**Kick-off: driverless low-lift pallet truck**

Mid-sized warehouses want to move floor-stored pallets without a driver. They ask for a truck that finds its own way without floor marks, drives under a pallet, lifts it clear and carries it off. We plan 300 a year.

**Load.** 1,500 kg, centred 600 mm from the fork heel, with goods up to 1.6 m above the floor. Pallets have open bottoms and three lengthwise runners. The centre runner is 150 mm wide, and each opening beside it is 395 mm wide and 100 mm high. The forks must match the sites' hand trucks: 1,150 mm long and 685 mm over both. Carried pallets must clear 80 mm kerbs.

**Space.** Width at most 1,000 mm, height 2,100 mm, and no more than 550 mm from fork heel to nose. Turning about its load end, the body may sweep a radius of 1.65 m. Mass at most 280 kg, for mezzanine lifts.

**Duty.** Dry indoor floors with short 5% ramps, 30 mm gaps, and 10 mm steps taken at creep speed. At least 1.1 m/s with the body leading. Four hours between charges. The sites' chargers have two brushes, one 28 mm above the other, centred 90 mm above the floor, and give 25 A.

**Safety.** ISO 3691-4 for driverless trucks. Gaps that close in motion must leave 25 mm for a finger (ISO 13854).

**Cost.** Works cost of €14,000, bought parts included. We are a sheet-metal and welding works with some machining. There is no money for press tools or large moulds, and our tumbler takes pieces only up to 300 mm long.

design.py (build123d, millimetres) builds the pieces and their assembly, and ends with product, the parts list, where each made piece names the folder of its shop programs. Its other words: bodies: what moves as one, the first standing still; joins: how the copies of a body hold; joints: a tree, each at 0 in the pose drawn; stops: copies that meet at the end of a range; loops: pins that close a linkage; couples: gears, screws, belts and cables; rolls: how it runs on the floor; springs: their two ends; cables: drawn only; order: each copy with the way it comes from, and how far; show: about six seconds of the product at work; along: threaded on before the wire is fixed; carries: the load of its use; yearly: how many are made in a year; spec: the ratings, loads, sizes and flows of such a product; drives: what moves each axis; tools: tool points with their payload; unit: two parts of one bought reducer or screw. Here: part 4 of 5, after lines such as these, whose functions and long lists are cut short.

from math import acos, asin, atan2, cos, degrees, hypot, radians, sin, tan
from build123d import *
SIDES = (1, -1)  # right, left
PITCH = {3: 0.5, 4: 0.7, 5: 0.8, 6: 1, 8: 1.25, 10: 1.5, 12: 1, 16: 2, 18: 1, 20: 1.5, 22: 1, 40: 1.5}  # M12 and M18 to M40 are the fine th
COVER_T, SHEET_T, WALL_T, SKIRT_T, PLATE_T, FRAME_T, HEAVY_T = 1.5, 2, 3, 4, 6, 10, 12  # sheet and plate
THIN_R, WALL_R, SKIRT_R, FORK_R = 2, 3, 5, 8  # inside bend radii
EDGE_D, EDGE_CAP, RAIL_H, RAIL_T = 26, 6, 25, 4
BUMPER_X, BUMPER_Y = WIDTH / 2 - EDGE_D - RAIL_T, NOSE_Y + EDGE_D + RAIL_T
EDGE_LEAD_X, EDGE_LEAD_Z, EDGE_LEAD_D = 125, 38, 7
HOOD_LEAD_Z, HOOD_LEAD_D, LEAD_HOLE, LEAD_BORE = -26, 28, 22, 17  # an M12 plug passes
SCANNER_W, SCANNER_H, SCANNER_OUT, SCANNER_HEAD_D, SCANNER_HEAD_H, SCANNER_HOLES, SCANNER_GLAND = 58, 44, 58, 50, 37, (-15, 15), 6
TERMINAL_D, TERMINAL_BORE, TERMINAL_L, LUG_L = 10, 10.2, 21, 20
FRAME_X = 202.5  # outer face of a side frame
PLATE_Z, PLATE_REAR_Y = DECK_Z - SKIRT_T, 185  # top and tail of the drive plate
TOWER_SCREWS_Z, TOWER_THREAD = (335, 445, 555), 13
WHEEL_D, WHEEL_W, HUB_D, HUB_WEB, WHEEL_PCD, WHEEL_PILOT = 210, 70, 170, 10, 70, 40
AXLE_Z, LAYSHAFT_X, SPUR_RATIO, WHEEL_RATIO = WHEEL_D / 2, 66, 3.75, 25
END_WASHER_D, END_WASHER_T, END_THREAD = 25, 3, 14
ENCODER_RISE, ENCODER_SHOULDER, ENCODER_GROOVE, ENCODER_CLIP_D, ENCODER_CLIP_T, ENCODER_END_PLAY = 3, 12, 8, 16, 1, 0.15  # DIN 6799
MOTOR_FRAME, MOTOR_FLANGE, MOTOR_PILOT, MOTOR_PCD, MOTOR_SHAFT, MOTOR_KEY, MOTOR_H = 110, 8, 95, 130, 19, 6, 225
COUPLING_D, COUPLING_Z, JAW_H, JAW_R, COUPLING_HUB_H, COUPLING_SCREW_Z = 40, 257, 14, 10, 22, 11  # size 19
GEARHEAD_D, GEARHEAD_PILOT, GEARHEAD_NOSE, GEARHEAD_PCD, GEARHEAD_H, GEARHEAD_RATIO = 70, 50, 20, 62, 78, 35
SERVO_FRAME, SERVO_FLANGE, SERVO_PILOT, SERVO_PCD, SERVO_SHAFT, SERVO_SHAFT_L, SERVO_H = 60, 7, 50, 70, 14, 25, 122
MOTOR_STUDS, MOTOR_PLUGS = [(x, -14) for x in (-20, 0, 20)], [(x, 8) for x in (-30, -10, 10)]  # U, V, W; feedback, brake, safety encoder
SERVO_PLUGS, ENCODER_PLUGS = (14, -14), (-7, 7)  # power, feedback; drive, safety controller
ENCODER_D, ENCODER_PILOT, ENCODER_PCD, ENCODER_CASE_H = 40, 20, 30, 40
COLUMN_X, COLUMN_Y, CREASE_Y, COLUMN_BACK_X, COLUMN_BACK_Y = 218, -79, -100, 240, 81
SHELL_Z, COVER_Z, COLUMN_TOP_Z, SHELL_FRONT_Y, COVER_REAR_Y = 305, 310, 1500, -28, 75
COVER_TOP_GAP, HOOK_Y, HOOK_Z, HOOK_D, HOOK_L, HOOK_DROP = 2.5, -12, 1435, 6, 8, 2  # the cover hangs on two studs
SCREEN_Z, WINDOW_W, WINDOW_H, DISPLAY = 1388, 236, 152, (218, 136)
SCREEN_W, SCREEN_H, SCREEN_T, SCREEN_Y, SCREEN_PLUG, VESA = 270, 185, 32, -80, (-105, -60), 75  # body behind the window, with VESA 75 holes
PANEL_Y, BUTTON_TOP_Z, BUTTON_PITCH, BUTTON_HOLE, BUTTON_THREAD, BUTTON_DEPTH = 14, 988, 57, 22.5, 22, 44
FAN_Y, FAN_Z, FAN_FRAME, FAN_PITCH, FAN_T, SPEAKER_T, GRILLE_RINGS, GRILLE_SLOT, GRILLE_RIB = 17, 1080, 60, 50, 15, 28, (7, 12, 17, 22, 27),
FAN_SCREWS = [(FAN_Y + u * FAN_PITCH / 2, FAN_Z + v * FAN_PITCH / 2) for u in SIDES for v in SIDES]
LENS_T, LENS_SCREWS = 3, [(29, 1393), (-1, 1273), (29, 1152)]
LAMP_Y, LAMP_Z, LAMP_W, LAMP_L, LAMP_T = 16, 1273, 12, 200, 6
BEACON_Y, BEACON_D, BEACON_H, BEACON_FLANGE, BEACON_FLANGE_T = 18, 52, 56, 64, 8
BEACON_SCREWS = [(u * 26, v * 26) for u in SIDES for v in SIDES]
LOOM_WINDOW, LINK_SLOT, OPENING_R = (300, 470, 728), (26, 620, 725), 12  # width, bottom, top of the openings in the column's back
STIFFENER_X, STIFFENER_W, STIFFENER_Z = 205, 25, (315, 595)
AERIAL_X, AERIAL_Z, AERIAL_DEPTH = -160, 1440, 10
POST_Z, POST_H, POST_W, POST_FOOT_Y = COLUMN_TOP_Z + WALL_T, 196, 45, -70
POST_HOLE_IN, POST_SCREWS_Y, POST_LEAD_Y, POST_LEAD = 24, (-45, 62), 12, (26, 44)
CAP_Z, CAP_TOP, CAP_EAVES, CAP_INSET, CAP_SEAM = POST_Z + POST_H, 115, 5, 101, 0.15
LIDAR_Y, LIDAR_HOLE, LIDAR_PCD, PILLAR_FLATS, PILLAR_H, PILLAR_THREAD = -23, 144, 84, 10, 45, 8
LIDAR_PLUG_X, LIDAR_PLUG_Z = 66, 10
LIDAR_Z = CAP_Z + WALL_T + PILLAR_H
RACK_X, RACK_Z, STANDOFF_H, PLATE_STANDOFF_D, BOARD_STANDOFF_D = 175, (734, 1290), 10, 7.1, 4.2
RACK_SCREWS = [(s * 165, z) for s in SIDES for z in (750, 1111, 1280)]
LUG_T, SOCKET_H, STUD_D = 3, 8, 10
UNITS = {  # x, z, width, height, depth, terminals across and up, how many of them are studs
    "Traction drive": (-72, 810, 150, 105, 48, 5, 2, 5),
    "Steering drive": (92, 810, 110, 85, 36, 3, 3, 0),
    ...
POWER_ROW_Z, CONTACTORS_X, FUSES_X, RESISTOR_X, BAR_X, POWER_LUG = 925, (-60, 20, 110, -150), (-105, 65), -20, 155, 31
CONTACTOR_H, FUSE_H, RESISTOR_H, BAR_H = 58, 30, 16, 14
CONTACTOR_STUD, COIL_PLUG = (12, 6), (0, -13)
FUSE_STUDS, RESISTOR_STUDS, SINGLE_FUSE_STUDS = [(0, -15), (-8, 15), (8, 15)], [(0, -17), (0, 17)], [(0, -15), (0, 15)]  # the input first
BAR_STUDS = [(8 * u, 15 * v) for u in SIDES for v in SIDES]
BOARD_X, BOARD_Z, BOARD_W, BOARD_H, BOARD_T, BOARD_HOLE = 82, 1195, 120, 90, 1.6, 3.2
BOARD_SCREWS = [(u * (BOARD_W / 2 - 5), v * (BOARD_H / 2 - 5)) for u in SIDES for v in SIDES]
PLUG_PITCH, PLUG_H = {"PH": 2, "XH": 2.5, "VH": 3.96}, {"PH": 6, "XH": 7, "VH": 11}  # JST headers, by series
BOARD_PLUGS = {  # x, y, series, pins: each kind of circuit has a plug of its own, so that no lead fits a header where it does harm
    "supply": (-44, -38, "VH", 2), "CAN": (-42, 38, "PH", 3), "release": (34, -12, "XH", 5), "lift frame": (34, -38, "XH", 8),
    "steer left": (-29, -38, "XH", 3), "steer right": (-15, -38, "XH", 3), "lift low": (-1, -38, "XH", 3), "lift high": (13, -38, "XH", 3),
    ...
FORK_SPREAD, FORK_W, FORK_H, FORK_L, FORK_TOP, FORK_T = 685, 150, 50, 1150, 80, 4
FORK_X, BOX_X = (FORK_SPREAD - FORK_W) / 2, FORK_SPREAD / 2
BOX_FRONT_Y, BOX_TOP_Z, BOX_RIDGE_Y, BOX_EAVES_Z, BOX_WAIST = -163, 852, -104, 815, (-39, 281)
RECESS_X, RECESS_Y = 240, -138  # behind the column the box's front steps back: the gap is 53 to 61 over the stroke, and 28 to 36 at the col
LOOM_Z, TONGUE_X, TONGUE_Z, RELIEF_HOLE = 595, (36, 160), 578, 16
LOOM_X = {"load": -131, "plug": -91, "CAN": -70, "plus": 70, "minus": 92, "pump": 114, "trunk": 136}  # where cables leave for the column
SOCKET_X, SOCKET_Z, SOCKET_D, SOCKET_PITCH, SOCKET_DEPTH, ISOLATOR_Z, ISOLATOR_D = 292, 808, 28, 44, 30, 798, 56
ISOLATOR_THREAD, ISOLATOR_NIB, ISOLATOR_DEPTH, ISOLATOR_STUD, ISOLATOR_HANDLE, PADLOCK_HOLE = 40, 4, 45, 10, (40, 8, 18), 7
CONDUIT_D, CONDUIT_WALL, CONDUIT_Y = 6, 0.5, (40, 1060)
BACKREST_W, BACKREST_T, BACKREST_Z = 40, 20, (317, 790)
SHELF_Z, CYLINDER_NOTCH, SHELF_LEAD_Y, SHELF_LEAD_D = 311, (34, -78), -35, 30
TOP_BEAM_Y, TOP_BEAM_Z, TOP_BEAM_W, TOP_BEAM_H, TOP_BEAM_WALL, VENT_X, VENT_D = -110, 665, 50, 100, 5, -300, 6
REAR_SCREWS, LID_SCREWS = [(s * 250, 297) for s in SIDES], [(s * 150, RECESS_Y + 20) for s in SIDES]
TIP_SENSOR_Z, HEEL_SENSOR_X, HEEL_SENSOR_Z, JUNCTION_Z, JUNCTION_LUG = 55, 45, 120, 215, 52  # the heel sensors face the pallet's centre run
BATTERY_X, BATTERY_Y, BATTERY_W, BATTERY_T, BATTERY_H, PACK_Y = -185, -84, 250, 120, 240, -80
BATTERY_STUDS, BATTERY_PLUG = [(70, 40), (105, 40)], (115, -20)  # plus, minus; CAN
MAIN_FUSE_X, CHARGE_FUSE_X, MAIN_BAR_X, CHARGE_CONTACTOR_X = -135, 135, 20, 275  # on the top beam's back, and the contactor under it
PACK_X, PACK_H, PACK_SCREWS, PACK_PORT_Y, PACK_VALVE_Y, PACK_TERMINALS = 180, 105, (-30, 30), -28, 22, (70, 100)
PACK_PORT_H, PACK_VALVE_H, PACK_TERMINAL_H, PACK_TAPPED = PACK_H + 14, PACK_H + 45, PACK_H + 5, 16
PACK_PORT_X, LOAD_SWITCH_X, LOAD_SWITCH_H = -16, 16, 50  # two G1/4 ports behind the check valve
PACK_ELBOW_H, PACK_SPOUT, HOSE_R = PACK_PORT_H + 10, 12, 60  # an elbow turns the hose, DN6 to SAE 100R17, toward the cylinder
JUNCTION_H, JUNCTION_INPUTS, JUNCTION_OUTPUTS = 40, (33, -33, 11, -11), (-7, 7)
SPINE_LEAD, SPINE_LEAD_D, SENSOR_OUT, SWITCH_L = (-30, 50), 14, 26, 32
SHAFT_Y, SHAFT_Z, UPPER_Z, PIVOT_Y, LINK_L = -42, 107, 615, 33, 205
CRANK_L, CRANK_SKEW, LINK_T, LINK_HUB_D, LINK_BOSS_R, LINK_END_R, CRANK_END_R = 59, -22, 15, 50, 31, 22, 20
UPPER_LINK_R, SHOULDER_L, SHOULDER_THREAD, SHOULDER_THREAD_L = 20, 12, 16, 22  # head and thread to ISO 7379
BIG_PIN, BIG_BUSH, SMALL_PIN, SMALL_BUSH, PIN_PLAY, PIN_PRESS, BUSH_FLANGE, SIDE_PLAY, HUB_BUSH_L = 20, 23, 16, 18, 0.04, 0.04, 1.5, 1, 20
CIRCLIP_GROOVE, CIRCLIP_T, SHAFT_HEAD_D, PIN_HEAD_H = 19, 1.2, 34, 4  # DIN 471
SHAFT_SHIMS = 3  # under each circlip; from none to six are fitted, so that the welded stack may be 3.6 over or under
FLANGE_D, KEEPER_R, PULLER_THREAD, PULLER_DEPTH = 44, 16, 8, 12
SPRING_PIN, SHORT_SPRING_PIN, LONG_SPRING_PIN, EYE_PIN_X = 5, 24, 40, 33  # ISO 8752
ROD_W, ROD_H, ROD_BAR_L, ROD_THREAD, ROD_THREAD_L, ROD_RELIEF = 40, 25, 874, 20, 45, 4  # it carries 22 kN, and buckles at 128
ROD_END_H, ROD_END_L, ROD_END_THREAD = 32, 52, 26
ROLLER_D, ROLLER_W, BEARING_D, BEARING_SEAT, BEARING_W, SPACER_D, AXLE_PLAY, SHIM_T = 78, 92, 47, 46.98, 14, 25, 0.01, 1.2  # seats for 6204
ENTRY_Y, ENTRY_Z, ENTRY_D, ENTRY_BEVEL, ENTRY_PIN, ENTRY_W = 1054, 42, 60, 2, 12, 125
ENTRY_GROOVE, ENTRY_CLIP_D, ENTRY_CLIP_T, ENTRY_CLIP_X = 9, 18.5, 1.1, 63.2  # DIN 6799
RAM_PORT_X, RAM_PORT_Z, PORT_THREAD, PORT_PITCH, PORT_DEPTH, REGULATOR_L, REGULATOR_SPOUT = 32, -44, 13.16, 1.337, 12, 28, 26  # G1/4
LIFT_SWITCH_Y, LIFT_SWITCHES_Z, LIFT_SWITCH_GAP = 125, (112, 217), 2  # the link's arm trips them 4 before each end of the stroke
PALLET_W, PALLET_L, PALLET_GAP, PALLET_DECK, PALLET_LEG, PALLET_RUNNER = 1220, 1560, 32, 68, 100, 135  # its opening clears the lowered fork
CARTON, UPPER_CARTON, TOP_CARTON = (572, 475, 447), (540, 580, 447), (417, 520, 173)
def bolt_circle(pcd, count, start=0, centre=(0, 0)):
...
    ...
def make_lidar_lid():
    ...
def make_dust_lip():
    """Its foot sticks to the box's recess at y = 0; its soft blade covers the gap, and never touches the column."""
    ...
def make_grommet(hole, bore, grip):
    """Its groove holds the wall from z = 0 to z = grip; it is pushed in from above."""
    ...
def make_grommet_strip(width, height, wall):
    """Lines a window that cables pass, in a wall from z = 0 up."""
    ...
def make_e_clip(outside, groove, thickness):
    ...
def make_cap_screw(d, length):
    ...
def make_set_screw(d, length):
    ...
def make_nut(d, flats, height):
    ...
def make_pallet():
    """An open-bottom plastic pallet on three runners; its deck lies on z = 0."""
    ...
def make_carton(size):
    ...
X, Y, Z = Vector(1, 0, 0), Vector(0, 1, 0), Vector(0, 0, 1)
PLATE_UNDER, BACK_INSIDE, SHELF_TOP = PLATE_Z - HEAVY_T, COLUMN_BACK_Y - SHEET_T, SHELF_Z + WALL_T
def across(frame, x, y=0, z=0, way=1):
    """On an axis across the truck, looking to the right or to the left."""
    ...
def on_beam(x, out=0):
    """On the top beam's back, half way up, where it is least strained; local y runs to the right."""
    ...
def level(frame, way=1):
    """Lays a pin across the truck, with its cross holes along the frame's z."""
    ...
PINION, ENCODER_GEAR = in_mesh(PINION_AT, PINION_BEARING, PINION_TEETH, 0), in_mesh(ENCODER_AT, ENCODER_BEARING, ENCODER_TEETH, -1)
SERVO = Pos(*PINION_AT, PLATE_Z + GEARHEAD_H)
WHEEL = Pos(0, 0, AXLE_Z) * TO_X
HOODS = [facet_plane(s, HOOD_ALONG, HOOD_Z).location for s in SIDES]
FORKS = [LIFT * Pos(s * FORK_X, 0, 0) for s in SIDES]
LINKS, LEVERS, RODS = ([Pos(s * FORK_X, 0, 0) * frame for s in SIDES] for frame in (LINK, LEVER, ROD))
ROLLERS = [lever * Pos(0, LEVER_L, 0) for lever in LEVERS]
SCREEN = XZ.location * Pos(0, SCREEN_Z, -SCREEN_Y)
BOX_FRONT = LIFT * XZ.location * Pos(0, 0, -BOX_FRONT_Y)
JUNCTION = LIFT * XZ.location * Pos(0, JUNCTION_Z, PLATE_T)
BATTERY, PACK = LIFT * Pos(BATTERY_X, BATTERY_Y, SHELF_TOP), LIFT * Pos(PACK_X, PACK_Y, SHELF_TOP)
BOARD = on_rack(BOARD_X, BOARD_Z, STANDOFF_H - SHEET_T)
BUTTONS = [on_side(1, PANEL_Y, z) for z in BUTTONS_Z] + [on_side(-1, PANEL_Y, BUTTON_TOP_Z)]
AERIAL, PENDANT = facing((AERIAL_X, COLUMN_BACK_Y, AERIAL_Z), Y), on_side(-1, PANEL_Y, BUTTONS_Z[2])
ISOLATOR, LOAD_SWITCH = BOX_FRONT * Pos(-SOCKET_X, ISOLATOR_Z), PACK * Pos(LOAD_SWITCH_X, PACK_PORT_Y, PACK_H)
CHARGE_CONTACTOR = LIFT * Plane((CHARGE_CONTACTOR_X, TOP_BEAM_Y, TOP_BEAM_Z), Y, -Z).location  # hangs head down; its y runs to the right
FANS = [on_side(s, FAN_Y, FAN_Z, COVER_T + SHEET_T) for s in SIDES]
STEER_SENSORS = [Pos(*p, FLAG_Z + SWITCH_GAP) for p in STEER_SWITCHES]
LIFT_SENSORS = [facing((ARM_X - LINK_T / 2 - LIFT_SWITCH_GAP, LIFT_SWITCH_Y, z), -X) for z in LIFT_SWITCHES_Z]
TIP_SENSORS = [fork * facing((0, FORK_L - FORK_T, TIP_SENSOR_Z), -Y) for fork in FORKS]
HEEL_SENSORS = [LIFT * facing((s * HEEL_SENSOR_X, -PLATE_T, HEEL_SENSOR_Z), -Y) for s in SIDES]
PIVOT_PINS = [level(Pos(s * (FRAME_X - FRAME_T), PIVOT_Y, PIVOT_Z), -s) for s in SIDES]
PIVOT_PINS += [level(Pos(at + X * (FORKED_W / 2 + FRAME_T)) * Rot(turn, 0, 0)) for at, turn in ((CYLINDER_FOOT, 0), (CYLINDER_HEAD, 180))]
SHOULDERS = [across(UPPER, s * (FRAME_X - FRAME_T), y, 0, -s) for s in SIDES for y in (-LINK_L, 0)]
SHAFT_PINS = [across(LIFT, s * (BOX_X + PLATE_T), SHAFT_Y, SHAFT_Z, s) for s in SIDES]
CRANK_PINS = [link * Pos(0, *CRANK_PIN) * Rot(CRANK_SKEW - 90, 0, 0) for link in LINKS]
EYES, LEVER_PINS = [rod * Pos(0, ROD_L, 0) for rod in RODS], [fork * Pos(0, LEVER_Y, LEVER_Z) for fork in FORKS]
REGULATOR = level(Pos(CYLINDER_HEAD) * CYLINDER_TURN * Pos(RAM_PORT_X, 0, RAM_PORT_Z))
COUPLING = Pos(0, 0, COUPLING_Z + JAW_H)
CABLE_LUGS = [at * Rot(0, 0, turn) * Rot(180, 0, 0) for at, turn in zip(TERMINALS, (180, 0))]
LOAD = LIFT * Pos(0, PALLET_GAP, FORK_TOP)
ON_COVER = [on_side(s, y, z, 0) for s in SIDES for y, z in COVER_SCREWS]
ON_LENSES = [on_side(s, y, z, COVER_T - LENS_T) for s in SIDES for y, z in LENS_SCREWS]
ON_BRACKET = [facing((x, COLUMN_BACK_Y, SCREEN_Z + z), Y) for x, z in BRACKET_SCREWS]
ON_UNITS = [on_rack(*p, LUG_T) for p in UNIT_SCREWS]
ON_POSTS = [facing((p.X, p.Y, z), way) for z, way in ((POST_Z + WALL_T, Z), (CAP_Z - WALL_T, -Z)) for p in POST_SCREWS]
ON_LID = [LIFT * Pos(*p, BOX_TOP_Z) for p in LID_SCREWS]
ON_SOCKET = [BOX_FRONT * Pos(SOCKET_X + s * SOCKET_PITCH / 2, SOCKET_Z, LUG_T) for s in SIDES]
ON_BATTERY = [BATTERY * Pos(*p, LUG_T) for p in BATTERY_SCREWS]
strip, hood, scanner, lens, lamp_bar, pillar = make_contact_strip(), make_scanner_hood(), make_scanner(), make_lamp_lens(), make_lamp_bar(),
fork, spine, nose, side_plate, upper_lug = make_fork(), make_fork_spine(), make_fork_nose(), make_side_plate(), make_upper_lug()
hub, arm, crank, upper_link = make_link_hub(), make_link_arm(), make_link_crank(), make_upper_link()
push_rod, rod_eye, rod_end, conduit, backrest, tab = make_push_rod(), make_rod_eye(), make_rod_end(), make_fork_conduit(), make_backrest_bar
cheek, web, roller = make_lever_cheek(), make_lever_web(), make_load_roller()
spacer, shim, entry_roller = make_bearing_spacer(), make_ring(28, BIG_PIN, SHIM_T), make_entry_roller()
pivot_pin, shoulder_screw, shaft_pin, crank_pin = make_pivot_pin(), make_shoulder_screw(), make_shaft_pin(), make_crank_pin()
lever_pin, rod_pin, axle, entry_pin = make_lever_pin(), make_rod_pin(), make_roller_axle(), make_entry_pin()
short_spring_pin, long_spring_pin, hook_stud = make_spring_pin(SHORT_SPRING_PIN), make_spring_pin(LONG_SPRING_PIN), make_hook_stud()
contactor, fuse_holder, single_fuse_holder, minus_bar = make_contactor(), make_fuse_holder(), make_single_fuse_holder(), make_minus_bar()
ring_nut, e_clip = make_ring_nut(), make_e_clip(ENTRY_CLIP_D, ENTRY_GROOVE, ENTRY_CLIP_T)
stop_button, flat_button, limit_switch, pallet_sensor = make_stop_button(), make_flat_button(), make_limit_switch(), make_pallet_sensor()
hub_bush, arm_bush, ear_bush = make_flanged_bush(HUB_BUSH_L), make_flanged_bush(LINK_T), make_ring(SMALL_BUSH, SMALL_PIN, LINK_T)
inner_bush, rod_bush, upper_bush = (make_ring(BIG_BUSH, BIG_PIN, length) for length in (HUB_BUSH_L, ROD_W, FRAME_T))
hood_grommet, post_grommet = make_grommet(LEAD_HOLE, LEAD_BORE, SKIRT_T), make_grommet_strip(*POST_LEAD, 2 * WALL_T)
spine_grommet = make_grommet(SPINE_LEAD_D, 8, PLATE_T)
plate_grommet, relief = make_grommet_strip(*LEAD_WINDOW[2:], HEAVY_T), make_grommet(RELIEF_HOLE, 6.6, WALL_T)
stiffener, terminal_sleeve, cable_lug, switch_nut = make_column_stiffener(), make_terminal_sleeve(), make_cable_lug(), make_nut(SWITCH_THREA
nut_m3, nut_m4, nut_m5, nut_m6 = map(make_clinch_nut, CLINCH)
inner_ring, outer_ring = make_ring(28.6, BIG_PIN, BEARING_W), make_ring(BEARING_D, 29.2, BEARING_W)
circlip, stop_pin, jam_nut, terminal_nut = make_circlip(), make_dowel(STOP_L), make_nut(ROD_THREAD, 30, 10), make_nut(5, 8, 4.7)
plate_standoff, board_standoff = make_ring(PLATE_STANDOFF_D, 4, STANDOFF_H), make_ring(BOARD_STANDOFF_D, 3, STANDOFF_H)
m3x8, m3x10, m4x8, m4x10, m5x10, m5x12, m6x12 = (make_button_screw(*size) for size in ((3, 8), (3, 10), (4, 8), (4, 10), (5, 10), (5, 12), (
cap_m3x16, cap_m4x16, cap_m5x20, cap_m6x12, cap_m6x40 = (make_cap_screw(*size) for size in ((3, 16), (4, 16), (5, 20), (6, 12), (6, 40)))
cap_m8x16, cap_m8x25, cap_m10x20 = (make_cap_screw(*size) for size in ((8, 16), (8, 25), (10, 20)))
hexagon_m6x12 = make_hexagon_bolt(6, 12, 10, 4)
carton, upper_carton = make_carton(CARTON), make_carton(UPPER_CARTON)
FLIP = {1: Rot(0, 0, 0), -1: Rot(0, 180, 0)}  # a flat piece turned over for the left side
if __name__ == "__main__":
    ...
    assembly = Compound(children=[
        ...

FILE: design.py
        Pos(LAYSHAFT_X, 0, 0) * make_gearbox_layshaft(),  # Gearbox layshaft-1
        WHEEL * make_gearbox_output(),  # Gearbox output shaft-1
        WHEEL * make_wheel_hub(),  # Wheel hub-1
        WHEEL * make_tyre(),  # Tyre-1
        *[WHEEL * facing((*p, -HUB_WEB), -Z) * cap_m10x20 for p in bolt_circle(WHEEL_PCD, 4, 45)],  # Wheel bolt
        Pos(0, 0, PLATE_Z) * make_traction_motor(),  # Traction motor-1
        Pos(0, 0, PLATE_Z) * make_traction_rotor(),  # Traction rotor-1
        COUPLING * make_coupling_hub(),  # Coupling hub-1
        Pos(0, 0, COUPLING_Z) * make_coupling_spider(),  # Coupling spider-1
        COUPLING * facing((MOTOR_SHAFT / 2 + 2.5 + 6, 0, COUPLING_SCREW_Z), X) * make_set_screw(5, 6),  # Coupling set screw-1
        *[Pos(*p, PLATE_Z + MOTOR_FLANGE) * cap_m8x16 for p in bolt_circle(MOTOR_PCD, 4, 45)],  # Motor screw
        Pos(*PINION_AT, PLATE_Z) * make_gearhead_housing(),  # Gearhead housing-1
        PINION * Pos(0, 0, PLATE_Z) * make_gearhead_output(),  # Gearhead output shaft-1
        Pos(*PINION_AT, PLATE_Z) * make_gearhead_sun(),  # Gearhead sun-1
        SERVO * make_steering_motor(),  # Steering motor-1
        SERVO * make_steering_rotor(),  # Steering rotor-1
        *[SERVO * Pos(*p, SERVO_FLANGE) * cap_m4x16 for p in bolt_circle(SERVO_PCD, 4, 45)],  # Steering motor screw
        *[facing((*p, PLATE_UNDER), -Z) * cap_m5x20 for p in GEARHEAD_SCREWS],  # Gearhead screw
        PINION * Pos(0, 0, PINION_Z) * make_steering_pinion(),  # Steering pinion-1
        PINION * Pos(0, 0, PINION_Z - END_WASHER_T) * make_end_washer(),  # End washer-1
        PINION * facing((0, 0, PINION_Z - END_WASHER_T), -Z) * make_cap_screw(5, 16),  # End screw-1
        Pos(*ENCODER_AT, PLATE_Z) * make_steering_encoder(),  # Steering encoder-1
        ENCODER_GEAR * Pos(0, 0, PLATE_Z) * make_encoder_shaft(),  # Encoder shaft-1
        *[facing((*p, PLATE_UNDER), -Z) * cap_m3x16 for p in ENCODER_SCREWS],  # Encoder screw
        ENCODER_GEAR * Pos(0, 0, ENCODER_GEAR_Z) * make_encoder_gear(),  # Encoder gear-1
        ENCODER_GEAR * Pos(0, 0, ENCODER_GEAR_Z - ENCODER_CLIP_T - 0.025) * make_e_clip(ENCODER_CLIP_D, ENCODER_GROOVE, ENCODER_CLIP_T),  # Encoder clip-1
        *[at * limit_switch for at in STEER_SENSORS + LIFT_SENSORS],  # Limit switch
        *[at * switch_nut for at in [*[Pos(*p, PLATE_Z) for p in STEER_SWITCHES], *[facing((FRAME_X - FRAME_T, LIFT_SWITCH_Y, z), -X) for z in LIFT_SWITCHES_Z]]],  # Switch nut

        make_column_shell(),  # Column shell-1
        *[Pos(s * (STIFFENER_X + STIFFENER_W / 2), BACK_INSIDE - STIFFENER_W / 2, STIFFENER_Z[0]) * stiffener for s in SIDES],  # Column stiffener
        Pos(0, 0, COLUMN_TOP_Z) * make_column_top(),  # Column top-1
        *[facing((s * FRAME_MID_X, COLUMN_BACK_Y, z), Y) * m5x12 for s in SIDES for z in TOWER_SCREWS_Z],  # Column screw
        upright((0, COLUMN_BACK_Y, sum(LOOM_WINDOW[1:]) / 2), -Y).location * make_grommet_strip(LOOM_WINDOW[0],
            LOOM_WINDOW[2] - LOOM_WINDOW[1], SHEET_T),  # Grommet strip-1
        make_front_cover(),  # Front cover-1
        *[on_side(s, HOOK_Y, HOOK_Z, COVER_T + HOOK_L) * hook_stud for s in SIDES],  # Hook stud
        *[at * m4x8 for at in ON_COVER],  # Cover screw
        *[behind(at, COVER_T + SHEET_T) * nut_m4 for at in ON_COVER],  # Cover nut
        *[on_side(s, 0, LAMP_Z, COVER_T - LENS_T / 2) * FLIP[s] * lens for s in SIDES],  # Lamp lens
        *[on_side(s, LAMP_Y, LAMP_Z) * lamp_bar for s in SIDES],  # Lamp bar
        *[at * m3x8 for at in ON_LENSES],  # Lens screw
        *[behind(at, LENS_T + SHEET_T) * nut_m3 for at in ON_LENSES],  # Lens nut
        FANS[0] * make_fan(),  # Fan-1
        FANS[1] * make_speaker(),  # Speaker-1
        *[on_side(s, y, z) * m4x10 for s in SIDES for y, z in FAN_SCREWS],  # Grille screw
        *[at * stop_button for at in (BUTTONS[0], BUTTONS[5])],  # Emergency stop button
        BUTTONS[1] * make_start_button(),  # Start button-1
        BUTTONS[2] * make_key_switch(),  # Key switch-1
        *[at * flat_button for at in BUTTONS[3:5]],  # Flat button
        AERIAL * make_aerial(),  # Aerial-1
        PENDANT * make_pendant_socket(),  # Pendant socket-1
        *[behind(at, SHEET_T) * ring_nut for at in (*BUTTONS, AERIAL, PENDANT)],  # Ring nut
        Pos(0, BACK_INSIDE, SCREEN_Z) * make_screen_bracket(),  # Screen bracket-1
        *[at * m4x8 for at in ON_BRACKET],  # Bracket screw
        *[behind(at, 2 * SHEET_T) * nut_m4 for at in ON_BRACKET],  # Bracket nut
        SCREEN * make_touch_screen(),  # Touch screen-1
        SCREEN * make_screen_gasket(),  # Screen gasket-1
        *[SCREEN * facing((u * VESA / 2, v * VESA / 2, -SCREEN_T - SHEET_T), -Z) * m4x8 for u in SIDES for v in SIDES],  # Screen screw
        *[facing((x, COLUMN_BACK_Y, z), -Y) * plate_standoff for x, z in RACK_SCREWS],  # Plate standoff
        on_rack(0, 0) * make_electrical_plate(),  # Electrical plate-1
        *[on_rack(*p) * m4x8 for p in RACK_SCREWS],  # Plate screw
        on_rack(*UNITS["Traction drive"][:2]) * make_unit("Traction drive"),  # Traction drive-1
        on_rack(*UNITS["Steering drive"][:2]) * make_unit("Steering drive"),  # Steering drive-1
        on_rack(*UNITS["Converter"][:2]) * make_unit("Converter"),  # Converter-1
        on_rack(*UNITS["Safety controller"][:2]) * make_unit("Safety controller"),  # Safety controller-1
        on_rack(*UNITS["Network switch"][:2]) * make_unit("Network switch"),  # Network switch-1
        on_rack(*UNITS["Navigation controller"][:2]) * make_unit("Navigation controller"),  # Navigation controller-1
        on_rack(FUSES_X[0], POWER_ROW_Z) * fuse_holder,  # Supply fuse holder-1
        on_rack(FUSES_X[1], POWER_ROW_Z) * fuse_holder,  # Drive fuse holder-1
        on_rack(RESISTOR_X, POWER_ROW_Z) * make_precharge_resistor(),  # Precharge resistor-1
        *[at * minus_bar for at in (on_rack(BAR_X, POWER_ROW_Z), on_beam(MAIN_BAR_X))],  # Minus bar
        *[at * contactor for at in (*[on_rack(x, POWER_ROW_Z) for x in CONTACTORS_X], CHARGE_CONTACTOR)],  # Contactor
        *[at * m4x8 for at in ON_UNITS],  # Unit screw
        *[behind(at, LUG_T + SHEET_T) * nut_m4 for at in ON_UNITS],  # Unit nut
        *[BOARD * Pos(*p, -STANDOFF_H) * board_standoff for p in BOARD_SCREWS],  # Board standoff
        BOARD * make_io_board(),  # IO board-1
        *[BOARD * Pos(*p, BOARD_T) * m3x8 for p in BOARD_SCREWS],  # Board screw

        Pos(0, BEACON_Y, COLUMN_TOP_Z) * make_beacon(),  # Beacon-1
        *[Pos(x, BEACON_Y + y, POST_Z) * m3x10 for x, y in BEACON_SCREWS],  # Beacon screw
        Pos(0, 0, POST_Z) * make_right_post(),  # Right post-1
        Pos(0, 0, POST_Z) * make_left_post(),  # Left post-1
        *[at * m5x10 for at in ON_POSTS],  # Post screw
        *[behind(at, 2 * WALL_T) * nut_m5 for at in ON_POSTS],  # Post nut
        *[Pos(0, 0, z) * post_lead(1) * post_grommet for z in (COLUMN_TOP_Z, CAP_Z - WALL_T)],  # Post grommet
        Pos(0, 0, CAP_Z) * make_cap_floor(),  # Cap floor-1
        Pos(0, 0, CAP_Z) * make_cap_front(),  # Cap front-1
        Pos(0, COLUMN_BACK_Y, CAP_Z) * make_cap_back(),  # Cap back-1
        Pos(0, 0, CAP_Z) * make_cap_roof(),  # Cap roof-1
        *[Pos(0, 0, CAP_Z + WALL_T) * at * tab for at in TABS],  # Cap tab
        *[facing(p + Z * CAP_Z, -Z) * m4x8 for p in TAB_SCREWS],  # Cap screw
        *[Pos(*p, CAP_Z + WALL_T) * pillar for p in LIDAR_SCREWS],  # Lidar pillar
        *[facing((*p, CAP_Z), -Z) * m5x10 for p in LIDAR_SCREWS],  # Lidar screw
        Pos(0, LIDAR_Y, LIDAR_Z) * make_lidar_base(),  # Lidar base-1
        Pos(0, LIDAR_Y, LIDAR_Z) * make_lidar_window(),  # Lidar window-1
        Pos(0, LIDAR_Y, LIDAR_Z) * make_lidar_lid(),  # Lidar lid-1

        *[at * fork for at in FORKS],  # Fork
        *[at * Pos(s * SPINE_X, 0, 0) * spine for at in FORKS for s in SIDES],  # Fork spine
        *[at * Pos(0, FORK_L, 0) * nose for at in FORKS],  # Fork nose
        *[at * facing((-s * CONDUIT_X, CONDUIT_Y[0], CONDUIT_Z), Y) * conduit for s, at in zip(SIDES, FORKS)],  # Fork conduit
        LIFT * make_heel_plate(),  # Heel plate-1
        *[LIFT * Pos(s * (BOX_X + PLATE_T / 2), 0, 0) * side_plate for s in SIDES],  # Side plate
        LIFT * make_front_wall(),  # Front wall-1
        LIFT * Pos(0, RECESS_Y, BOX_TOP_Z - COVER_T - WALL_T - WALL_R) * make_dust_lip(),  # Dust lip-1
        LIFT * Pos(0, 0, SHELF_Z) * make_shelf(),  # Shelf-1
        LIFT * Pos(0, TOP_BEAM_Y, TOP_BEAM_Z + TOP_BEAM_H / 2) * make_top_beam(),  # Top beam-1
        *[LIFT * Pos(s * FRAME_MID_X, SHAFT_Y, UPPER_Z) * upper_lug for s in SIDES],  # Upper lug
        LIFT * make_rear_cover(),  # Rear cover-1
        *[LIFT * Pos(s * FRAME_MID_X, -BACKREST_T / 2, BACKREST_Z[0]) * backrest for s in SIDES],  # Backrest bar
        *[LIFT * facing((x, COVER_T, z), Y) * m4x8 for x, z in REAR_SCREWS],  # Rear cover screw
        *[at * m4x8 for at in ON_LID],  # Lid screw
        *[behind(at, COVER_T + WALL_T) * nut_m4 for at in ON_LID],  # Lid nut
        *[LIFT * facing((x, RECESS_Y, LOOM_Z), Y) * relief for x in LOOM_X.values()],  # Strain relief

        *[at * pallet_sensor for at in TIP_SENSORS + HEEL_SENSORS],  # Pallet sensor
        JUNCTION * make_junction_box(),  # Junction box-1
        *[JUNCTION * Pos(s * JUNCTION_LUG, 0, LUG_T) * m4x8 for s in SIDES],  # Junction screw
        *[across(LIFT, s * (BOX_X - FORK_W + FORK_T + PLATE_T), *SPINE_LEAD, -s) * spine_grommet for s in SIDES],  # Spine grommet
        LIFT * Pos(0, SHELF_LEAD_Y, SHELF_Z) * make_grommet(SHELF_LEAD_D, 24, WALL_T),  # Shelf grommet-1
        BOX_FRONT * Pos(SOCKET_X, SOCKET_Z) * make_charge_socket(),  # Charge socket-1
        *[at * m4x8 for at in ON_SOCKET],  # Socket screw
        *[behind(at, LUG_T + WALL_T) * nut_m4 for at in ON_SOCKET],  # Socket nut
        ISOLATOR * make_isolator(),  # Isolator-1
        behind(ISOLATOR, WALL_T) * make_nut(ISOLATOR_THREAD, 46, 6),  # Isolator nut-1
        BATTERY * make_battery(),  # Battery-1
        *[at * hexagon_m6x12 for at in ON_BATTERY],  # Battery screw
        *[behind(at, LUG_T + WALL_T) * nut_m6 for at in ON_BATTERY],  # Battery nut
        on_beam(MAIN_FUSE_X) * single_fuse_holder,  # Main fuse holder-1
        on_beam(CHARGE_FUSE_X) * single_fuse_holder,  # Charge fuse holder-1
        *[on_beam(x, LUG_T) * m4x8 for x in BEAM_SCREWS],  # Beam screw
        *[CHARGE_CONTACTOR * Pos(0, s * POWER_LUG, LUG_T) * m4x8 for s in SIDES],  # Contactor screw
        PACK * make_power_pack(),  # Power pack-1
        LOAD_SWITCH * make_load_switch(),  # Load switch-1
        *[PACK * facing((0, y, -WALL_T), -Z) * cap_m8x16 for y in PACK_SCREWS],  # Pack screw
        Pos(CYLINDER_FOOT) * CYLINDER_TURN * make_cylinder_barrel(),  # Cylinder barrel-1
        Pos(CYLINDER_HEAD) * CYLINDER_TURN * make_cylinder_ram(),  # Cylinder ram-1
        REGULATOR * make_flow_regulator(),  # Flow regulator-1

        LINK * Pos(0, *TUBE_AT) * make_cross_tube(),  # Cross tube-1
        *[at * hub for at in LINKS],  # Link hub
        *[Pos(s * ARM_X, 0, 0) * LINK * arm for s in SIDES],  # Link arm
        *[at * Pos(s * CRANK_X, 0, 0) * crank for at in LINKS for s in SIDES],  # Link crank
        *[across(at, s * HUB_L / 2, way=s) * hub_bush for s, at in zip(SIDES, LINKS)],  # Outer hub bush
        *[across(at, -s * HUB_L / 2, way=s) * inner_bush for s, at in zip(SIDES, LINKS)],  # Inner hub bush
        *[across(LINK, s * (ARM_X - LINK_T / 2), -LINK_L, 0, -s) * arm_bush for s in SIDES],  # Arm bush
        *[Pos(s * UPPER_LINK_X, 0, 0) * UPPER * upper_link for s in SIDES],  # Upper link
        *[at * Pos(0, 0, (SHOULDER_L - FRAME_T) / 2) * upper_bush for at in SHOULDERS],  # Upper bush
        *[at * shoulder_screw for at in SHOULDERS],  # Shoulder screw
        *[at * pivot_pin for at in PIVOT_PINS],  # Pivot pin
        *[at * Pos(0, -KEEPER_R, PIN_HEAD_H) * cap_m6x12 for at in PIVOT_PINS],  # Keeper screw
        *[at * shaft_pin for at in SHAFT_PINS],  # Shaft pin
        *[at * Pos(0, 0, k * SHIM_T - SHAFT_GRIP) * shim for at in SHAFT_PINS for k in range(SHAFT_SHIMS)],  # Shaft shim
        *[at * Pos(0, 0, -SHAFT_GRIP - 0.35) * circlip for at in SHAFT_PINS],  # Circlip
        *[level(at, s) * crank_pin for s, at in zip(SIDES, CRANK_PINS)],  # Crank pin
        *[at * Pos(s * CRANK_X, 0, -LONG_SPRING_PIN / 2) * long_spring_pin for s, at in zip(SIDES, CRANK_PINS)],  # Crank spring pin
        *[at * rod_end for at in RODS],  # Rod end
        *[across(at, -ROD_W / 2) * rod_bush for at in RODS],  # Rod bush
        *[at * upright((0, ROD_END_L, 0), Y).location * jam_nut for at in RODS],  # Jam nut
        *[at * upright((0, -ROD_H / 2 - ROD_BAR_L, 0), Y).location * push_rod for at in EYES],  # Push rod
        *[at * rod_eye for at in EYES],  # Rod eye
        *[level(at) * rod_pin for at in EYES],  # Rod pin
        *[at * Pos(EYE_PIN_X, 0, -SHORT_SPRING_PIN / 2) * short_spring_pin for at in EYES],  # Eye spring pin
        *[at * Pos(s * CHEEK_X, 0, 0) * cheek for at in LEVERS for s in SIDES],  # Lever cheek
        *[at * web for at in LEVERS],  # Lever web
        *[across(at, s * LEVER_W / 2, way=s) * arm_bush for at in LEVERS for s in SIDES],  # Lever bush
        *[across(at, s * LEVER_W / 2, *EAR_PIN, -s) * ear_bush for at in LEVERS for s in SIDES],  # Ear bush
        *[level(at, s) * lever_pin for s, at in zip(SIDES, LEVER_PINS)],  # Lever pin
        *[at * Pos(s * LEVER_STOP_X, 0, BIG_PIN / 2 - SHORT_SPRING_PIN) * short_spring_pin for at in LEVER_PINS for s in SIDES],  # Lever spring pin
        *[level(at) * axle for at in ROLLERS],  # Roller axle
        *[at * Pos(CHEEK_X, 0, -LONG_SPRING_PIN / 2) * long_spring_pin for at in ROLLERS],  # Axle spring pin
        *[across(at, 0) * roller for at in ROLLERS],  # Load roller
        *[across(at, s * ROLLER_W / 2, way=-s) * outer_ring for at in ROLLERS for s in SIDES],  # Bearing outer ring
        *[across(at, s * ROLLER_W / 2, way=-s) * inner_ring for at in ROLLERS for s in SIDES],  # Bearing inner ring
        *[across(at, BEARING_W - ROLLER_W / 2) * spacer for at in ROLLERS],  # Bearing spacer
        *[across(at, s * ROLLER_W / 2, way=s) * shim for at in ROLLERS for s in SIDES],  # Roller shim
        *[across(at, 0, ENTRY_Y, ENTRY_Z) * entry_pin for at in FORKS],  # Entry pin
        *[across(at, -ENTRY_W / 2, ENTRY_Y, ENTRY_Z) * entry_roller for at in FORKS],  # Entry roller
        *[at * upright((s * (ENTRY_CLIP_X + 0.025), ENTRY_Y, ENTRY_Z), s * X).location * e_clip for at in FORKS for s in SIDES],  # Entry clip

        LOAD * make_pallet(),  # Pallet-1
        *[LOAD * Pos(s * (CARTON[0] / 2 + 4), 40 + k * (CARTON[1] + 27), PALLET_DECK) * carton for k in range(3) for s in SIDES],  # Carton
        *[LOAD * Pos(s * (UPPER_CARTON[0] / 2 + 2) - 25, 185, PALLET_DECK + CARTON[2]) * upper_carton for s in SIDES],  # Upper carton
        LOAD * Pos(-138, 250, PALLET_DECK + CARTON[2] + UPPER_CARTON[2]) * make_carton(TOP_CARTON),  # Top carton-1
    ])


# Wiring. A lead is the list of corners from a terminal outward.

def lead(place, *corners, out=0):
    """From a terminal at the place's origin, first straight out along its z."""
    return [place.position, *([(place * Pos(0, 0, out)).position] if out else []), *map(Vector, corners)]


def socket(name, k):
    x, z, _, _, depth, *_ = UNITS[name]
    return lead(on_rack(x, z, depth + SOCKET_H) * Pos(*unit_sockets(name)[k]))


def contactor_lead(k, side):
    """To a stud on the right or left, or to the coil's plug between them."""
    return row_lead(CONTACTORS_X[k], (side * CONTACTOR_STUD[0], CONTACTOR_STUD[1]) if side else COIL_PLUG, CONTACTOR_H)


def row_lead(x, stud, height):
    return lead(on_rack(x + stud[0], POWER_ROW_Z + stud[1], height + SOCKET_H))


def fuse_lead(holder, k):
    """To the input (k = 0) or behind one of the two fuses."""
    return row_lead(FUSES_X[holder], FUSE_STUDS[k], FUSE_H)


def bar_lead(k):
    return row_lead(BAR_X, BAR_STUDS[k], BAR_H)


def resistor_lead(k):
    return row_lead(RESISTOR_X, RESISTOR_STUDS[k], RESISTOR_H)


def board_lead(name):
    x, y, series, _ = BOARD_PLUGS[name]
    return lead(BOARD * Pos(x, y, BOARD_T + PLUG_H[series]))


def inward(place, depth=BUTTON_DEPTH, out=18, up=0):
    """From the back of a part in the column's wall."""
    return lead(place * facing((0, up, -depth), -Z), out=out)


def upward(x, y, z, height):
    return [Vector(x, y, z), Vector(x, y, z + height)]


def motor_lead(at):
    return upward(*at, PLATE_Z + MOTOR_H + SOCKET_H, 40)


def servo_lead(k):
    return upward(PINION_AT[0] + SERVO_PLUGS[k], PINION_AT[1], PLATE_Z + GEARHEAD_H + SERVO_H + SOCKET_H, 30)


def encoder_lead(k):
    """Aside, past the hanging loops."""
    x, y = ENCODER_AT[0], ENCODER_AT[1] + ENCODER_PLUGS[k]
    return [*upward(x, y, PLATE_Z + ENCODER_CASE_H + SOCKET_H, 30), Vector(166 - 10 * k, y, 440)]


def up_the_window(corners, x, y, z, top):
    """On from under the drive plate, through its window."""
    return [*corners, Vector(x, y, z), Vector(x, y, top)]


def scanner_lead(k, s):
    """Its own short lead passes the skirt, and is plugged to the loom behind the hatch."""
    return up_the_window(lead(HOODS[k] * facing((0, HOOD_LEAD_Z, SCANNER_OUT - SCANNER_W / 2 - SCANNER_GLAND), -Z), (s * 235, 36, 238), out=55), s * 172, 36, 238, 420)


def strip_lead(row, s):
    x, y, z = (CABLE_LUGS[row] * Pos(LUG_L, 0, 3.5)).position
    return up_the_window([Vector(x, y, z), Vector(s * 40, y, z), Vector(s * 100, -122, z), Vector(s * 174, -110, z), Vector(s * 174, -70, 215)], s * 174, 16, 215, 345)


def edge_lead():
    return up_the_window([Vector(EDGE_LEAD_X, BUMPER_Y - RAIL_T, EDGE_LEAD_Z), Vector(EDGE_LEAD_X, -95, EDGE_LEAD_Z), Vector(160, -60, 200)], 160, 20, 200, 400)


def lift_switch_lead(k):
    x, z = 150 + 6 * k, LIFT_SWITCHES_Z[k]
    return up_the_window(lead(LIFT_SENSORS[k] * Pos(0, 0, SWITCH_L), (x, LIFT_SWITCH_Y, z), (x, 56 + 10 * k, z + 10)), x, 56 + 10 * k, 280, 380 + 12 * k)


def lidar_lead():
    hole, z = post_hole(1, POST_LEAD_Y), LIDAR_Z + LIDAR_PLUG_Z
    return [Vector(LIDAR_PLUG_X, LIDAR_Y, z), Vector(135, LIDAR_Y, z), Vector(hole.X, hole.Y, CAP_Z + 14), Vector(hole.X, hole.Y, 1470), Vector(185, hole.Y, 1420)]


def lifted(*corners):
    return [(LIFT * Pos(c)).position for c in corners]


def on_battery(at):
    return BATTERY_X + at[0], BATTERY_Y + at[1], SHELF_TOP + BATTERY_H + SOCKET_H


def beam_lead(x, stud, height, y):
    """From a stud on the top beam back to y, in the lift frame."""
    x, z = x + stud[1], TOP_BEAM_Z + TOP_BEAM_H / 2 + stud[0]
    return (x, TOP_BEAM_Y + TOP_BEAM_W / 2 + height + SOCKET_H, z), (x, y, z)


def single_fuse_lead(x, k, y=-22):
    """From its left stud (k = 0) or its right."""
    return beam_lead(x, SINGLE_FUSE_STUDS[k], FUSE_H, y)


def isolator_lead(s, x):
    """From its upper or lower stud, along the top beam to x."""
    z = ISOLATOR_Z + s * ISOLATOR_STUD
    return (-SOCKET_X, BOX_FRONT_Y + ISOLATOR_DEPTH + SOCKET_H, z), (-SOCKET_X, -60, z), (x, -60, z)


def socket_lead(u, v, y):
    """From one of the charge socket's four tails back to y."""
    x, z = SOCKET_X + 5 * u, SOCKET_Z + 5 * v
    return (x, BOX_FRONT_Y + SOCKET_DEPTH, z), (x, y, z)


def charge_lead(side, z):
    """From the rear or front stud of the contactor under the top beam, or from its coil's plug, down to z."""
    v, u = (side * CONTACTOR_STUD[0], CONTACTOR_STUD[1]) if side else COIL_PLUG
    x, y = CHARGE_CONTACTOR_X + u, TOP_BEAM_Y + v
    return (x, y, TOP_BEAM_Z - CONTACTOR_H - SOCKET_H), (x, y, z)


def main_bar_lead(k):
    return beam_lead(MAIN_BAR_X, BAR_STUDS[k], BAR_H, -40)


def to_column(name, y, *corners):
    """On from the lift frame, by its strain relief, through the column's back."""
    x = LOOM_X[name]
    return lifted(*corners, (x, y, LOOM_Z), (x, BOX_FRONT_Y, LOOM_Z))


def run(body, d, corners, radius=None):
    """Points along straights, which meet in arcs of BEND diameters' radius."""
    ways = [(b - a).normalized() for a, b in zip(corners, corners[1:])]
    lengths = [(b - a).length for a, b in zip(corners, corners[1:])]
    wanted = [0, *[(radius or BEND * d) * tan(radians(a.get_angle(b)) / 2) for a, b in zip(ways, ways[1:])], 0]
    room = [min(1, (length - 1) / max(a + b, 1)) for length, a, b in zip(lengths, wanted, wanted[1:])]
    points = [(corners[0], ways[0])]
    for k in range(1, len(ways)):
        back = wanted[k] * min(room[k - 1:k + 1])
        if back > 0.1:
            points += [(corners[k] - ways[k - 1] * back, ways[k - 1]), (corners[k] + ways[k] * back, ways[k])]
    return [[body, list(point), list(way)] for point, way in [*points, (corners[-1], ways[-1])]]


def wire(kind, start, end, layer, channel=None):
    """Both leads come forward to a layer in the column and meet there, straight or by way of a level channel. From the lift frame it first hangs in a loop."""
    (d, finish), last = kind, start[-1]
    loop = abs(last.Y - HEEL_Y - BOX_FRONT_Y) < 0.01
    z = RACK_Z[0] if loop else last.Z + RISE * (last.Y < 0 and last.Z < RACK_Z[0])
    a, b = Vector(last.X, layer, z), Vector(end[-1].X, layer, end[-1].Z)
    rest = [a, *([Vector(a.X, layer, channel), Vector(b.X, layer, channel)] if channel else []), b, *end[::-1]]
    if not loop:
        return {"d": d, "finish": finish, "through": run("base", d, [*start, *rest])}
    knee = last - Y * (LOOP_R + 27)
    falling = knee - Z * (LOOP_R + 10)
    rising = falling - Y * 2 * LOOP_R
    hanging = run("lift frame", d, [last, knee, falling], LOOP_R)[1:] + run("base", d, [rising, rising + Z * RISE, *rest])
    return {"d": d, "finish": finish, "through": run("lift frame", d, start) + hanging}


def frame_wire(kind, *corners):
    return {"d": kind[0], "finish": kind[1], "through": run("lift frame", kind[0], lifted(*corners))}


def tip_sensor_wire(s, x):
    """Through the fork's conduit, above spine, lever and rollers."""
    mid, corner, (y, z) = s * FORK_X, s * (FORK_X - CONDUIT_X), SPINE_LEAD
    return frame_wire(SIGNAL, (mid, FORK_L - FORK_T - SENSOR_OUT, TIP_SENSOR_Z), (mid, 1102, TIP_SENSOR_Z), (corner, CONDUIT_Y[1] + 14, CONDUIT_Z),
                      (corner, CONDUIT_Y[0] - 8, CONDUIT_Z), (corner + s * 20, 10, CONDUIT_Z - 2), (corner + s * 20, y, z), (s * 165, y, z), (s * 165, y, 150), (x, INPUT_Y, 150),
                      (x, INPUT_Y, INPUT_Z))


def heel_sensor_wire(s, x):
    sensor, y, z = s * HEEL_SENSOR_X, INPUT_Y, HEEL_SENSOR_Z
    return frame_wire(SIGNAL, (sensor, y, z), (sensor, y - 21, z), (x, y, 165), (x, y, INPUT_Z))


BEND, LOOP_R, RISE = 3.6, 50, 60
INPUT_Y, INPUT_Z = -PLATE_T - SENSOR_OUT, JUNCTION_Z - JUNCTION_H / 2 - SOCKET_H
PLUS, MINUS, PHASE = ((6.5, f"{colour} rubber") for colour in ("red", "black", "orange"))  # one fine-stranded core of 10 mm2
LIVE, RETURN = (4, "red rubber"), (4, "black rubber")  # one core of 2.5 mm2
MOTOR, HOSE = (9, "orange rubber"), (12, "black rubber")  # three phases of 2.5 mm2; DN6
SUPPLY, DATA, FEEDBACK, SAFETY, SIGNAL = (5, "black rubber"), (5, "blue rubber"), (6, "green rubber"), (5, "yellow rubber"), (4, "grey rubber")
TRACTION, STEERING, CONVERTER, GUARD, SWITCH, PILOT = UNITS
BATTERY_PLUS, BATTERY_MINUS, BATTERY_CAN = map(on_battery, (*BATTERY_STUDS, BATTERY_PLUG))
PUMP_PLUS, PUMP_MINUS = ((PACK_X + x, PACK_Y, SHELF_TOP + PACK_TERMINAL_H) for x in PACK_TERMINALS)
LOAD_PLUG = PACK_X + LOAD_SWITCH_X, PACK_Y + PACK_PORT_Y, SHELF_TOP + PACK_H + LOAD_SWITCH_H
TRUNK, VALVE = ((x, SHELF_LEAD_Y, JUNCTION_Z + JUNCTION_H / 2 + SOCKET_H) for x in JUNCTION_OUTPUTS)
SPOUT = REGULATOR * facing((0, -REGULATOR_SPOUT, REGULATOR_L / 2), -Y)
PACK_PORT = (PACK * Pos(PACK_PORT_X - PACK_SPOUT, PACK_PORT_Y, PACK_PORT_H)).position
HOSE_KNEE = Vector(SPOUT.position.X, SPOUT.position.Y, PACK_PORT.Z)

WIRES = [  # kind, from, to, layer, channel
    # 48 V
    (PLUS, to_column("plus", -14, *single_fuse_lead(CHARGE_FUSE_X, 0, -14), (LOOM_X["plus"], -14, 660)), contactor_lead(0, -1), -50),
    (MINUS, to_column("minus", -40, *main_bar_lead(0), (LOOM_X["minus"], -40, 680)), bar_lead(3), -10, 790),
    (PLUS, contactor_lead(0, 1), contactor_lead(1, -1), -18),
    (LIVE, contactor_lead(1, -1), resistor_lead(1), -10),
    (LIVE, contactor_lead(1, 1), resistor_lead(0), -22),
    (PLUS, contactor_lead(1, 1), socket(TRACTION, 3), -26, 850),
    (MINUS, bar_lead(3), socket(TRACTION, 4), -26, 730),
    (PLUS, contactor_lead(1, 1), fuse_lead(1, 0), -18),
    (LIVE, fuse_lead(1, 1), socket(STEERING, 3), -30),
    (RETURN, bar_lead(0), socket(STEERING, 4), -26),
    (PLUS, fuse_lead(1, 2), contactor_lead(2, 1), -26, 890),
    (PLUS, to_column("pump", PACK_Y, PUMP_PLUS, (*PUMP_PLUS[:2], 490), (LOOM_X["pump"], PACK_Y, 490)), contactor_lead(2, -1), -34),
    (PLUS, contactor_lead(0, -1), fuse_lead(0, 0), -18),
    (PLUS, strip_lead(0, -1), contactor_lead(3, 1), -26),
    (PLUS, contactor_lead(3, -1), fuse_lead(0, 1), -18),
    (MINUS, strip_lead(1, 1), bar_lead(1), -58),
    # Key switch
    (LIVE, fuse_lead(0, 2), inward(BUTTONS[2], up=2.5), -46),
    (LIVE, inward(BUTTONS[2], out=26, up=-2.5), socket(CONVERTER, 1), -18, 820),
    (RETURN, bar_lead(2), socket(CONVERTER, 0), -14, 1080),
    # Motors and encoders
    (PHASE, motor_lead(MOTOR_STUDS[0]), socket(TRACTION, 0), -26),
    (PHASE, motor_lead(MOTOR_STUDS[1]), socket(TRACTION, 1), -38),
    (PHASE, motor_lead(MOTOR_STUDS[2]), socket(TRACTION, 2), -34),
    (FEEDBACK, motor_lead(MOTOR_PLUGS[0]), socket(TRACTION, 5), -46),
    (MOTOR, servo_lead(0), socket(STEERING, 0), -10),
    (FEEDBACK, servo_lead(1), socket(STEERING, 1), -18),
    (FEEDBACK, encoder_lead(0), socket(STEERING, 2), -10),
    # 24 V
    (SUPPLY, socket(CONVERTER, 2), socket(TRACTION, 8), -22),
    (SUPPLY, socket(CONVERTER, 3), socket(STEERING, 7), -54),
    (SUPPLY, socket(CONVERTER, 4), socket(PILOT, 0), -10),
    (SUPPLY, socket(CONVERTER, 5), board_lead("supply"), -22),
    (SUPPLY, socket(CONVERTER, 6), socket(SWITCH, 2), -46),
    (SUPPLY, socket(CONVERTER, 7), socket(GUARD, 9), -10),
    # Safety
    (SAFETY, scanner_lead(0, 1), socket(GUARD, 8), -26, 1080),
    (SAFETY, scanner_lead(1, -1), socket(GUARD, 6), -10),
    (SIGNAL, edge_lead(), socket(GUARD, 10), -70),
    (SAFETY, inward(BUTTONS[0], out=22), socket(GUARD, 14), -26),
    (SAFETY, inward(BUTTONS[5], out=22), socket(GUARD, 12), -22),
    (SIGNAL, inward(BUTTONS[1], out=26, up=-2.5), socket(GUARD, 11), -14),
    (SAFETY, motor_lead(MOTOR_PLUGS[2]), socket(GUARD, 7), -62),
    (SAFETY, encoder_lead(1), socket(GUARD, 5), -66),
    (SIGNAL, board_lead("lift frame"), socket(GUARD, 13), -10),
    (SAFETY, socket(GUARD, 0), contactor_lead(0, 0), -22),
    (SAFETY, socket(GUARD, 1), contactor_lead(1, 0), -14),
    (SIGNAL, socket(GUARD, 3), socket(TRACTION, 9), -34),
    (SIGNAL, socket(GUARD, 2), socket(STEERING, 8), -18),
    (SAFETY, motor_lead(MOTOR_PLUGS[1]), socket(GUARD, 4), -42, 630),
    (SAFETY, socket(GUARD, 16), board_lead("release"), -18),
    (SAFETY, to_column("plug", -75, *socket_lead(-1, 1, -110), (LOOM_X["plug"], -110, 813), (LOOM_X["plug"], -75, 775)), socket(GUARD, 15), -74),
    (SAFETY, to_column("load", -62, LOAD_PLUG, (*LOAD_PLUG[:2], 520), (90, -105, 520), (30, -62, 560), (-40, -62, LOOM_Z)), socket(GUARD, 18), -38),
    # Navigation and CAN
    (DATA, socket(GUARD, 17), socket(SWITCH, 0), -10),
    (DATA, socket(PILOT, 3), socket(SWITCH, 3), -46),
    (DATA, lidar_lead(), socket(SWITCH, 1), -54),
    (FEEDBACK, lead(SCREEN * facing((*SCREEN_PLUG, -SCREEN_T - SOCKET_H), -Z), (SCREEN_PLUG[0], 10, 1275), out=50), socket(PILOT, 5), -30),
    (SIGNAL, lead(AERIAL * Pos(0, 0, -AERIAL_DEPTH)), socket(PILOT, 4), -10),
    (SIGNAL, inward(FANS[1], SPEAKER_T), socket(PILOT, 6), -18),
    (DATA, inward(PENDANT, out=22), socket(PILOT, 2), -42),
    (DATA, socket(PILOT, 7), board_lead("CAN"), -10),
    (DATA, socket(PILOT, 1), socket(TRACTION, 6), -30),
    (DATA, socket(TRACTION, 7), socket(STEERING, 6), -34),
    (DATA, to_column("CAN", BATTERY_CAN[1], BATTERY_CAN), socket(STEERING, 5), -10),
    # IO board
    (FEEDBACK, to_column("trunk", -60, TRUNK, (*TRUNK[:2], 545), (LOOM_X["trunk"], -60, 545)), board_lead("lift frame"), -34),
    (SIGNAL, lead(STEER_SENSORS[0] * Pos(0, 0, SWITCH_L), (50, -58, 470), out=43), board_lead("steer right"), -34),
    (SIGNAL, lead(STEER_SENSORS[1] * Pos(0, 0, SWITCH_L), (-50, -58, 470), out=43), board_lead("steer left"), -66, 1060),
    (SIGNAL, lift_switch_lead(0), board_lead("lift low"), -58),
    (SIGNAL, lift_switch_lead(1), board_lead("lift high"), -22, 940),
    (SIGNAL, inward(BUTTONS[1], up=2.5), board_lead("start"), -34),
    (SIGNAL, inward(BUTTONS[3]), board_lead("up"), -18),
    (SIGNAL, inward(BUTTONS[4]), board_lead("down"), -46, 1180),
    (SIGNAL, contactor_lead(2, 0), board_lead("pump"), -38),
    (SIGNAL, contactor_lead(3, 0), board_lead("charge"), -10, 1180),
    (SIGNAL, inward(on_side(1, LAMP_Y, LAMP_Z), LAMP_T, 30), board_lead("right lamp"), -10),
    (SIGNAL, inward(on_side(-1, LAMP_Y, LAMP_Z), LAMP_T, 30), board_lead("left lamp"), -14),
    (SIGNAL, [Vector(0, BEACON_Y, COLUMN_TOP_Z - BEACON_FLANGE_T), Vector(0, BEACON_Y, 1280)], board_lead("beacon"), -10),
    (SIGNAL, inward(FANS[0], FAN_T, 30), board_lead("fan"), -22),
]

CABLES = [
    *[wire(*row) for row in WIRES],
    frame_wire(PLUS, BATTERY_PLUS, (*BATTERY_PLUS[:2], 610), (MAIN_FUSE_X + 15, -22, 660), *single_fuse_lead(MAIN_FUSE_X, 1)[::-1]),
    frame_wire(PLUS, *isolator_lead(-1, -165), (MAIN_FUSE_X - 15, -22, 755), *single_fuse_lead(MAIN_FUSE_X, 0)[::-1]),
    frame_wire(PLUS, *isolator_lead(1, 90), (CHARGE_FUSE_X - 15, -22, 760), *single_fuse_lead(CHARGE_FUSE_X, 0)[::-1]),
    frame_wire(MINUS, BATTERY_MINUS, (*BATTERY_MINUS[:2], 640), (MAIN_BAR_X - 15, -40, 640), *main_bar_lead(3)[::-1]),
    frame_wire(MINUS, PUMP_MINUS, (*PUMP_MINUS[:2], 515), (MAIN_BAR_X + 15, -26, 515), *main_bar_lead(2)[::-1]),
    frame_wire(PLUS, *charge_lead(1, 555), (CHARGE_FUSE_X + 15, -50, 555), (CHARGE_FUSE_X + 15, -22, 660), *single_fuse_lead(CHARGE_FUSE_X, 1)[::-1]),
    frame_wire(PLUS, *charge_lead(-1, 570), (320, -60, 570), (320, -60, 760), *socket_lead(1, -1, -60)[::-1]),
    frame_wire(MINUS, *socket_lead(1, 1, -90), (40, -90, 790), (MAIN_BAR_X - 15, -40, 770), *main_bar_lead(1)[::-1]),
    frame_wire(SIGNAL, *charge_lead(0, 580), (250, -72, 580), (250, -72, 780), *socket_lead(-1, -1, -110)[::-1]),
    frame_wire(SIGNAL, VALVE, (*VALVE[:2], 490), (PACK_X, PACK_Y + PACK_VALVE_Y, 490), (PACK_X, PACK_Y + PACK_VALVE_Y, SHELF_TOP + PACK_VALVE_H)),
    *[way(s, x) for (way, s), x in zip([(way, s) for way in (tip_sensor_wire, heel_sensor_wire) for s in SIDES], JUNCTION_INPUTS)],
    {"d": HOSE[0], "finish": HOSE[1],
     "through": run("lift frame", HOSE[0], [PACK_PORT, HOSE_KNEE, SPOUT.position], HOSE_R)[:-1] + [["ram", list(SPOUT.position), list(Z)]]},
]


def named(name, *numbers):
    return [f"{name}-{n}" for n in numbers]


def every(name, count):
    return named(name, *range(1, count + 1))


def copies(count, *names):
    return [copy for name in names for copy in every(name, count)]


def pair(name, k):
    """The two copies on the right (k = 1) or on the left (k = 2)."""
    return named(name, 2 * k - 1, 2 * k)


def one(*names):
    return [f"{name}-1" for name in names]


def made(material, finish, *names, **more):
    return {name: {"folder": name.lower().replace(" ", "_"), "material": material, "finish": finish, **more} for name in names}


def bought(what, finish, grams, *names, **more):
    return {name: {"bought": what, "finish": finish, "grams": grams, **more} for name in names}


def standard(what, *names, **more):
    return {name: {"bought": what, **more} for name in names}


def thread(d, start, end, male=False):
    return {"male": male, "d": d, "pitch": PITCH[d], "from": list(start), "to": list(end)}


def port(start, end, male=False):
    return {"male": male, "d": PORT_THREAD, "pitch": PORT_PITCH, "from": list(start), "to": list(end)}


def tapped(d, places, top, bottom):
    return [thread(d, (*p, top), (*p, bottom)) for p in places]


def joined(how, others, *copies):
    return [[copy, other, how] for copy in copies for other in others]


def put(copies, way, travel):
    return {"put": list(copies), "from": list(way), "travel": travel}


def group(name, steps, way, travel):
    return [{"group": name, "steps": steps}, put(["@" + name], way, travel)]


def first(*copies):
    return {"put": list(copies)}


def way_of(place, local=Z):
    return (place * Pos(local)).position - place.position


def hinge(name, on, moves, at, axis, **more):
    return {"name": name, "type": "hinge", "on": on, "moves": moves, "at": list(at.position if isinstance(at, Location) else at), "axis": list(axis), **more}


def loop(first_body, second_body, at):
    return {"between": [first_body, second_body], "at": list(at.position), "axis": list(X)}


BLACK, ORANGE, PALE = "#26282a paint", "#ee7f1c paint", "#d9d9d9 plastic"
HANDS = list(zip((1, 2), SIDES, ("right", "left")))
GEARBOX = "spur and bevel wheel gearbox 25:1, 300 N m peak, with taper bearings and lip seals"
TRACTION_MOTOR = "servo motor 48 V 1500 W 4.77 N m 3000 rpm, 110 frame, with encoder, safety encoder and 24 V brake 12 N m in two stages, with hand release"
STEERING_MOTOR = "servo motor 48 V 400 W 1.27 N m 3000 rpm, 60 frame, with encoder"
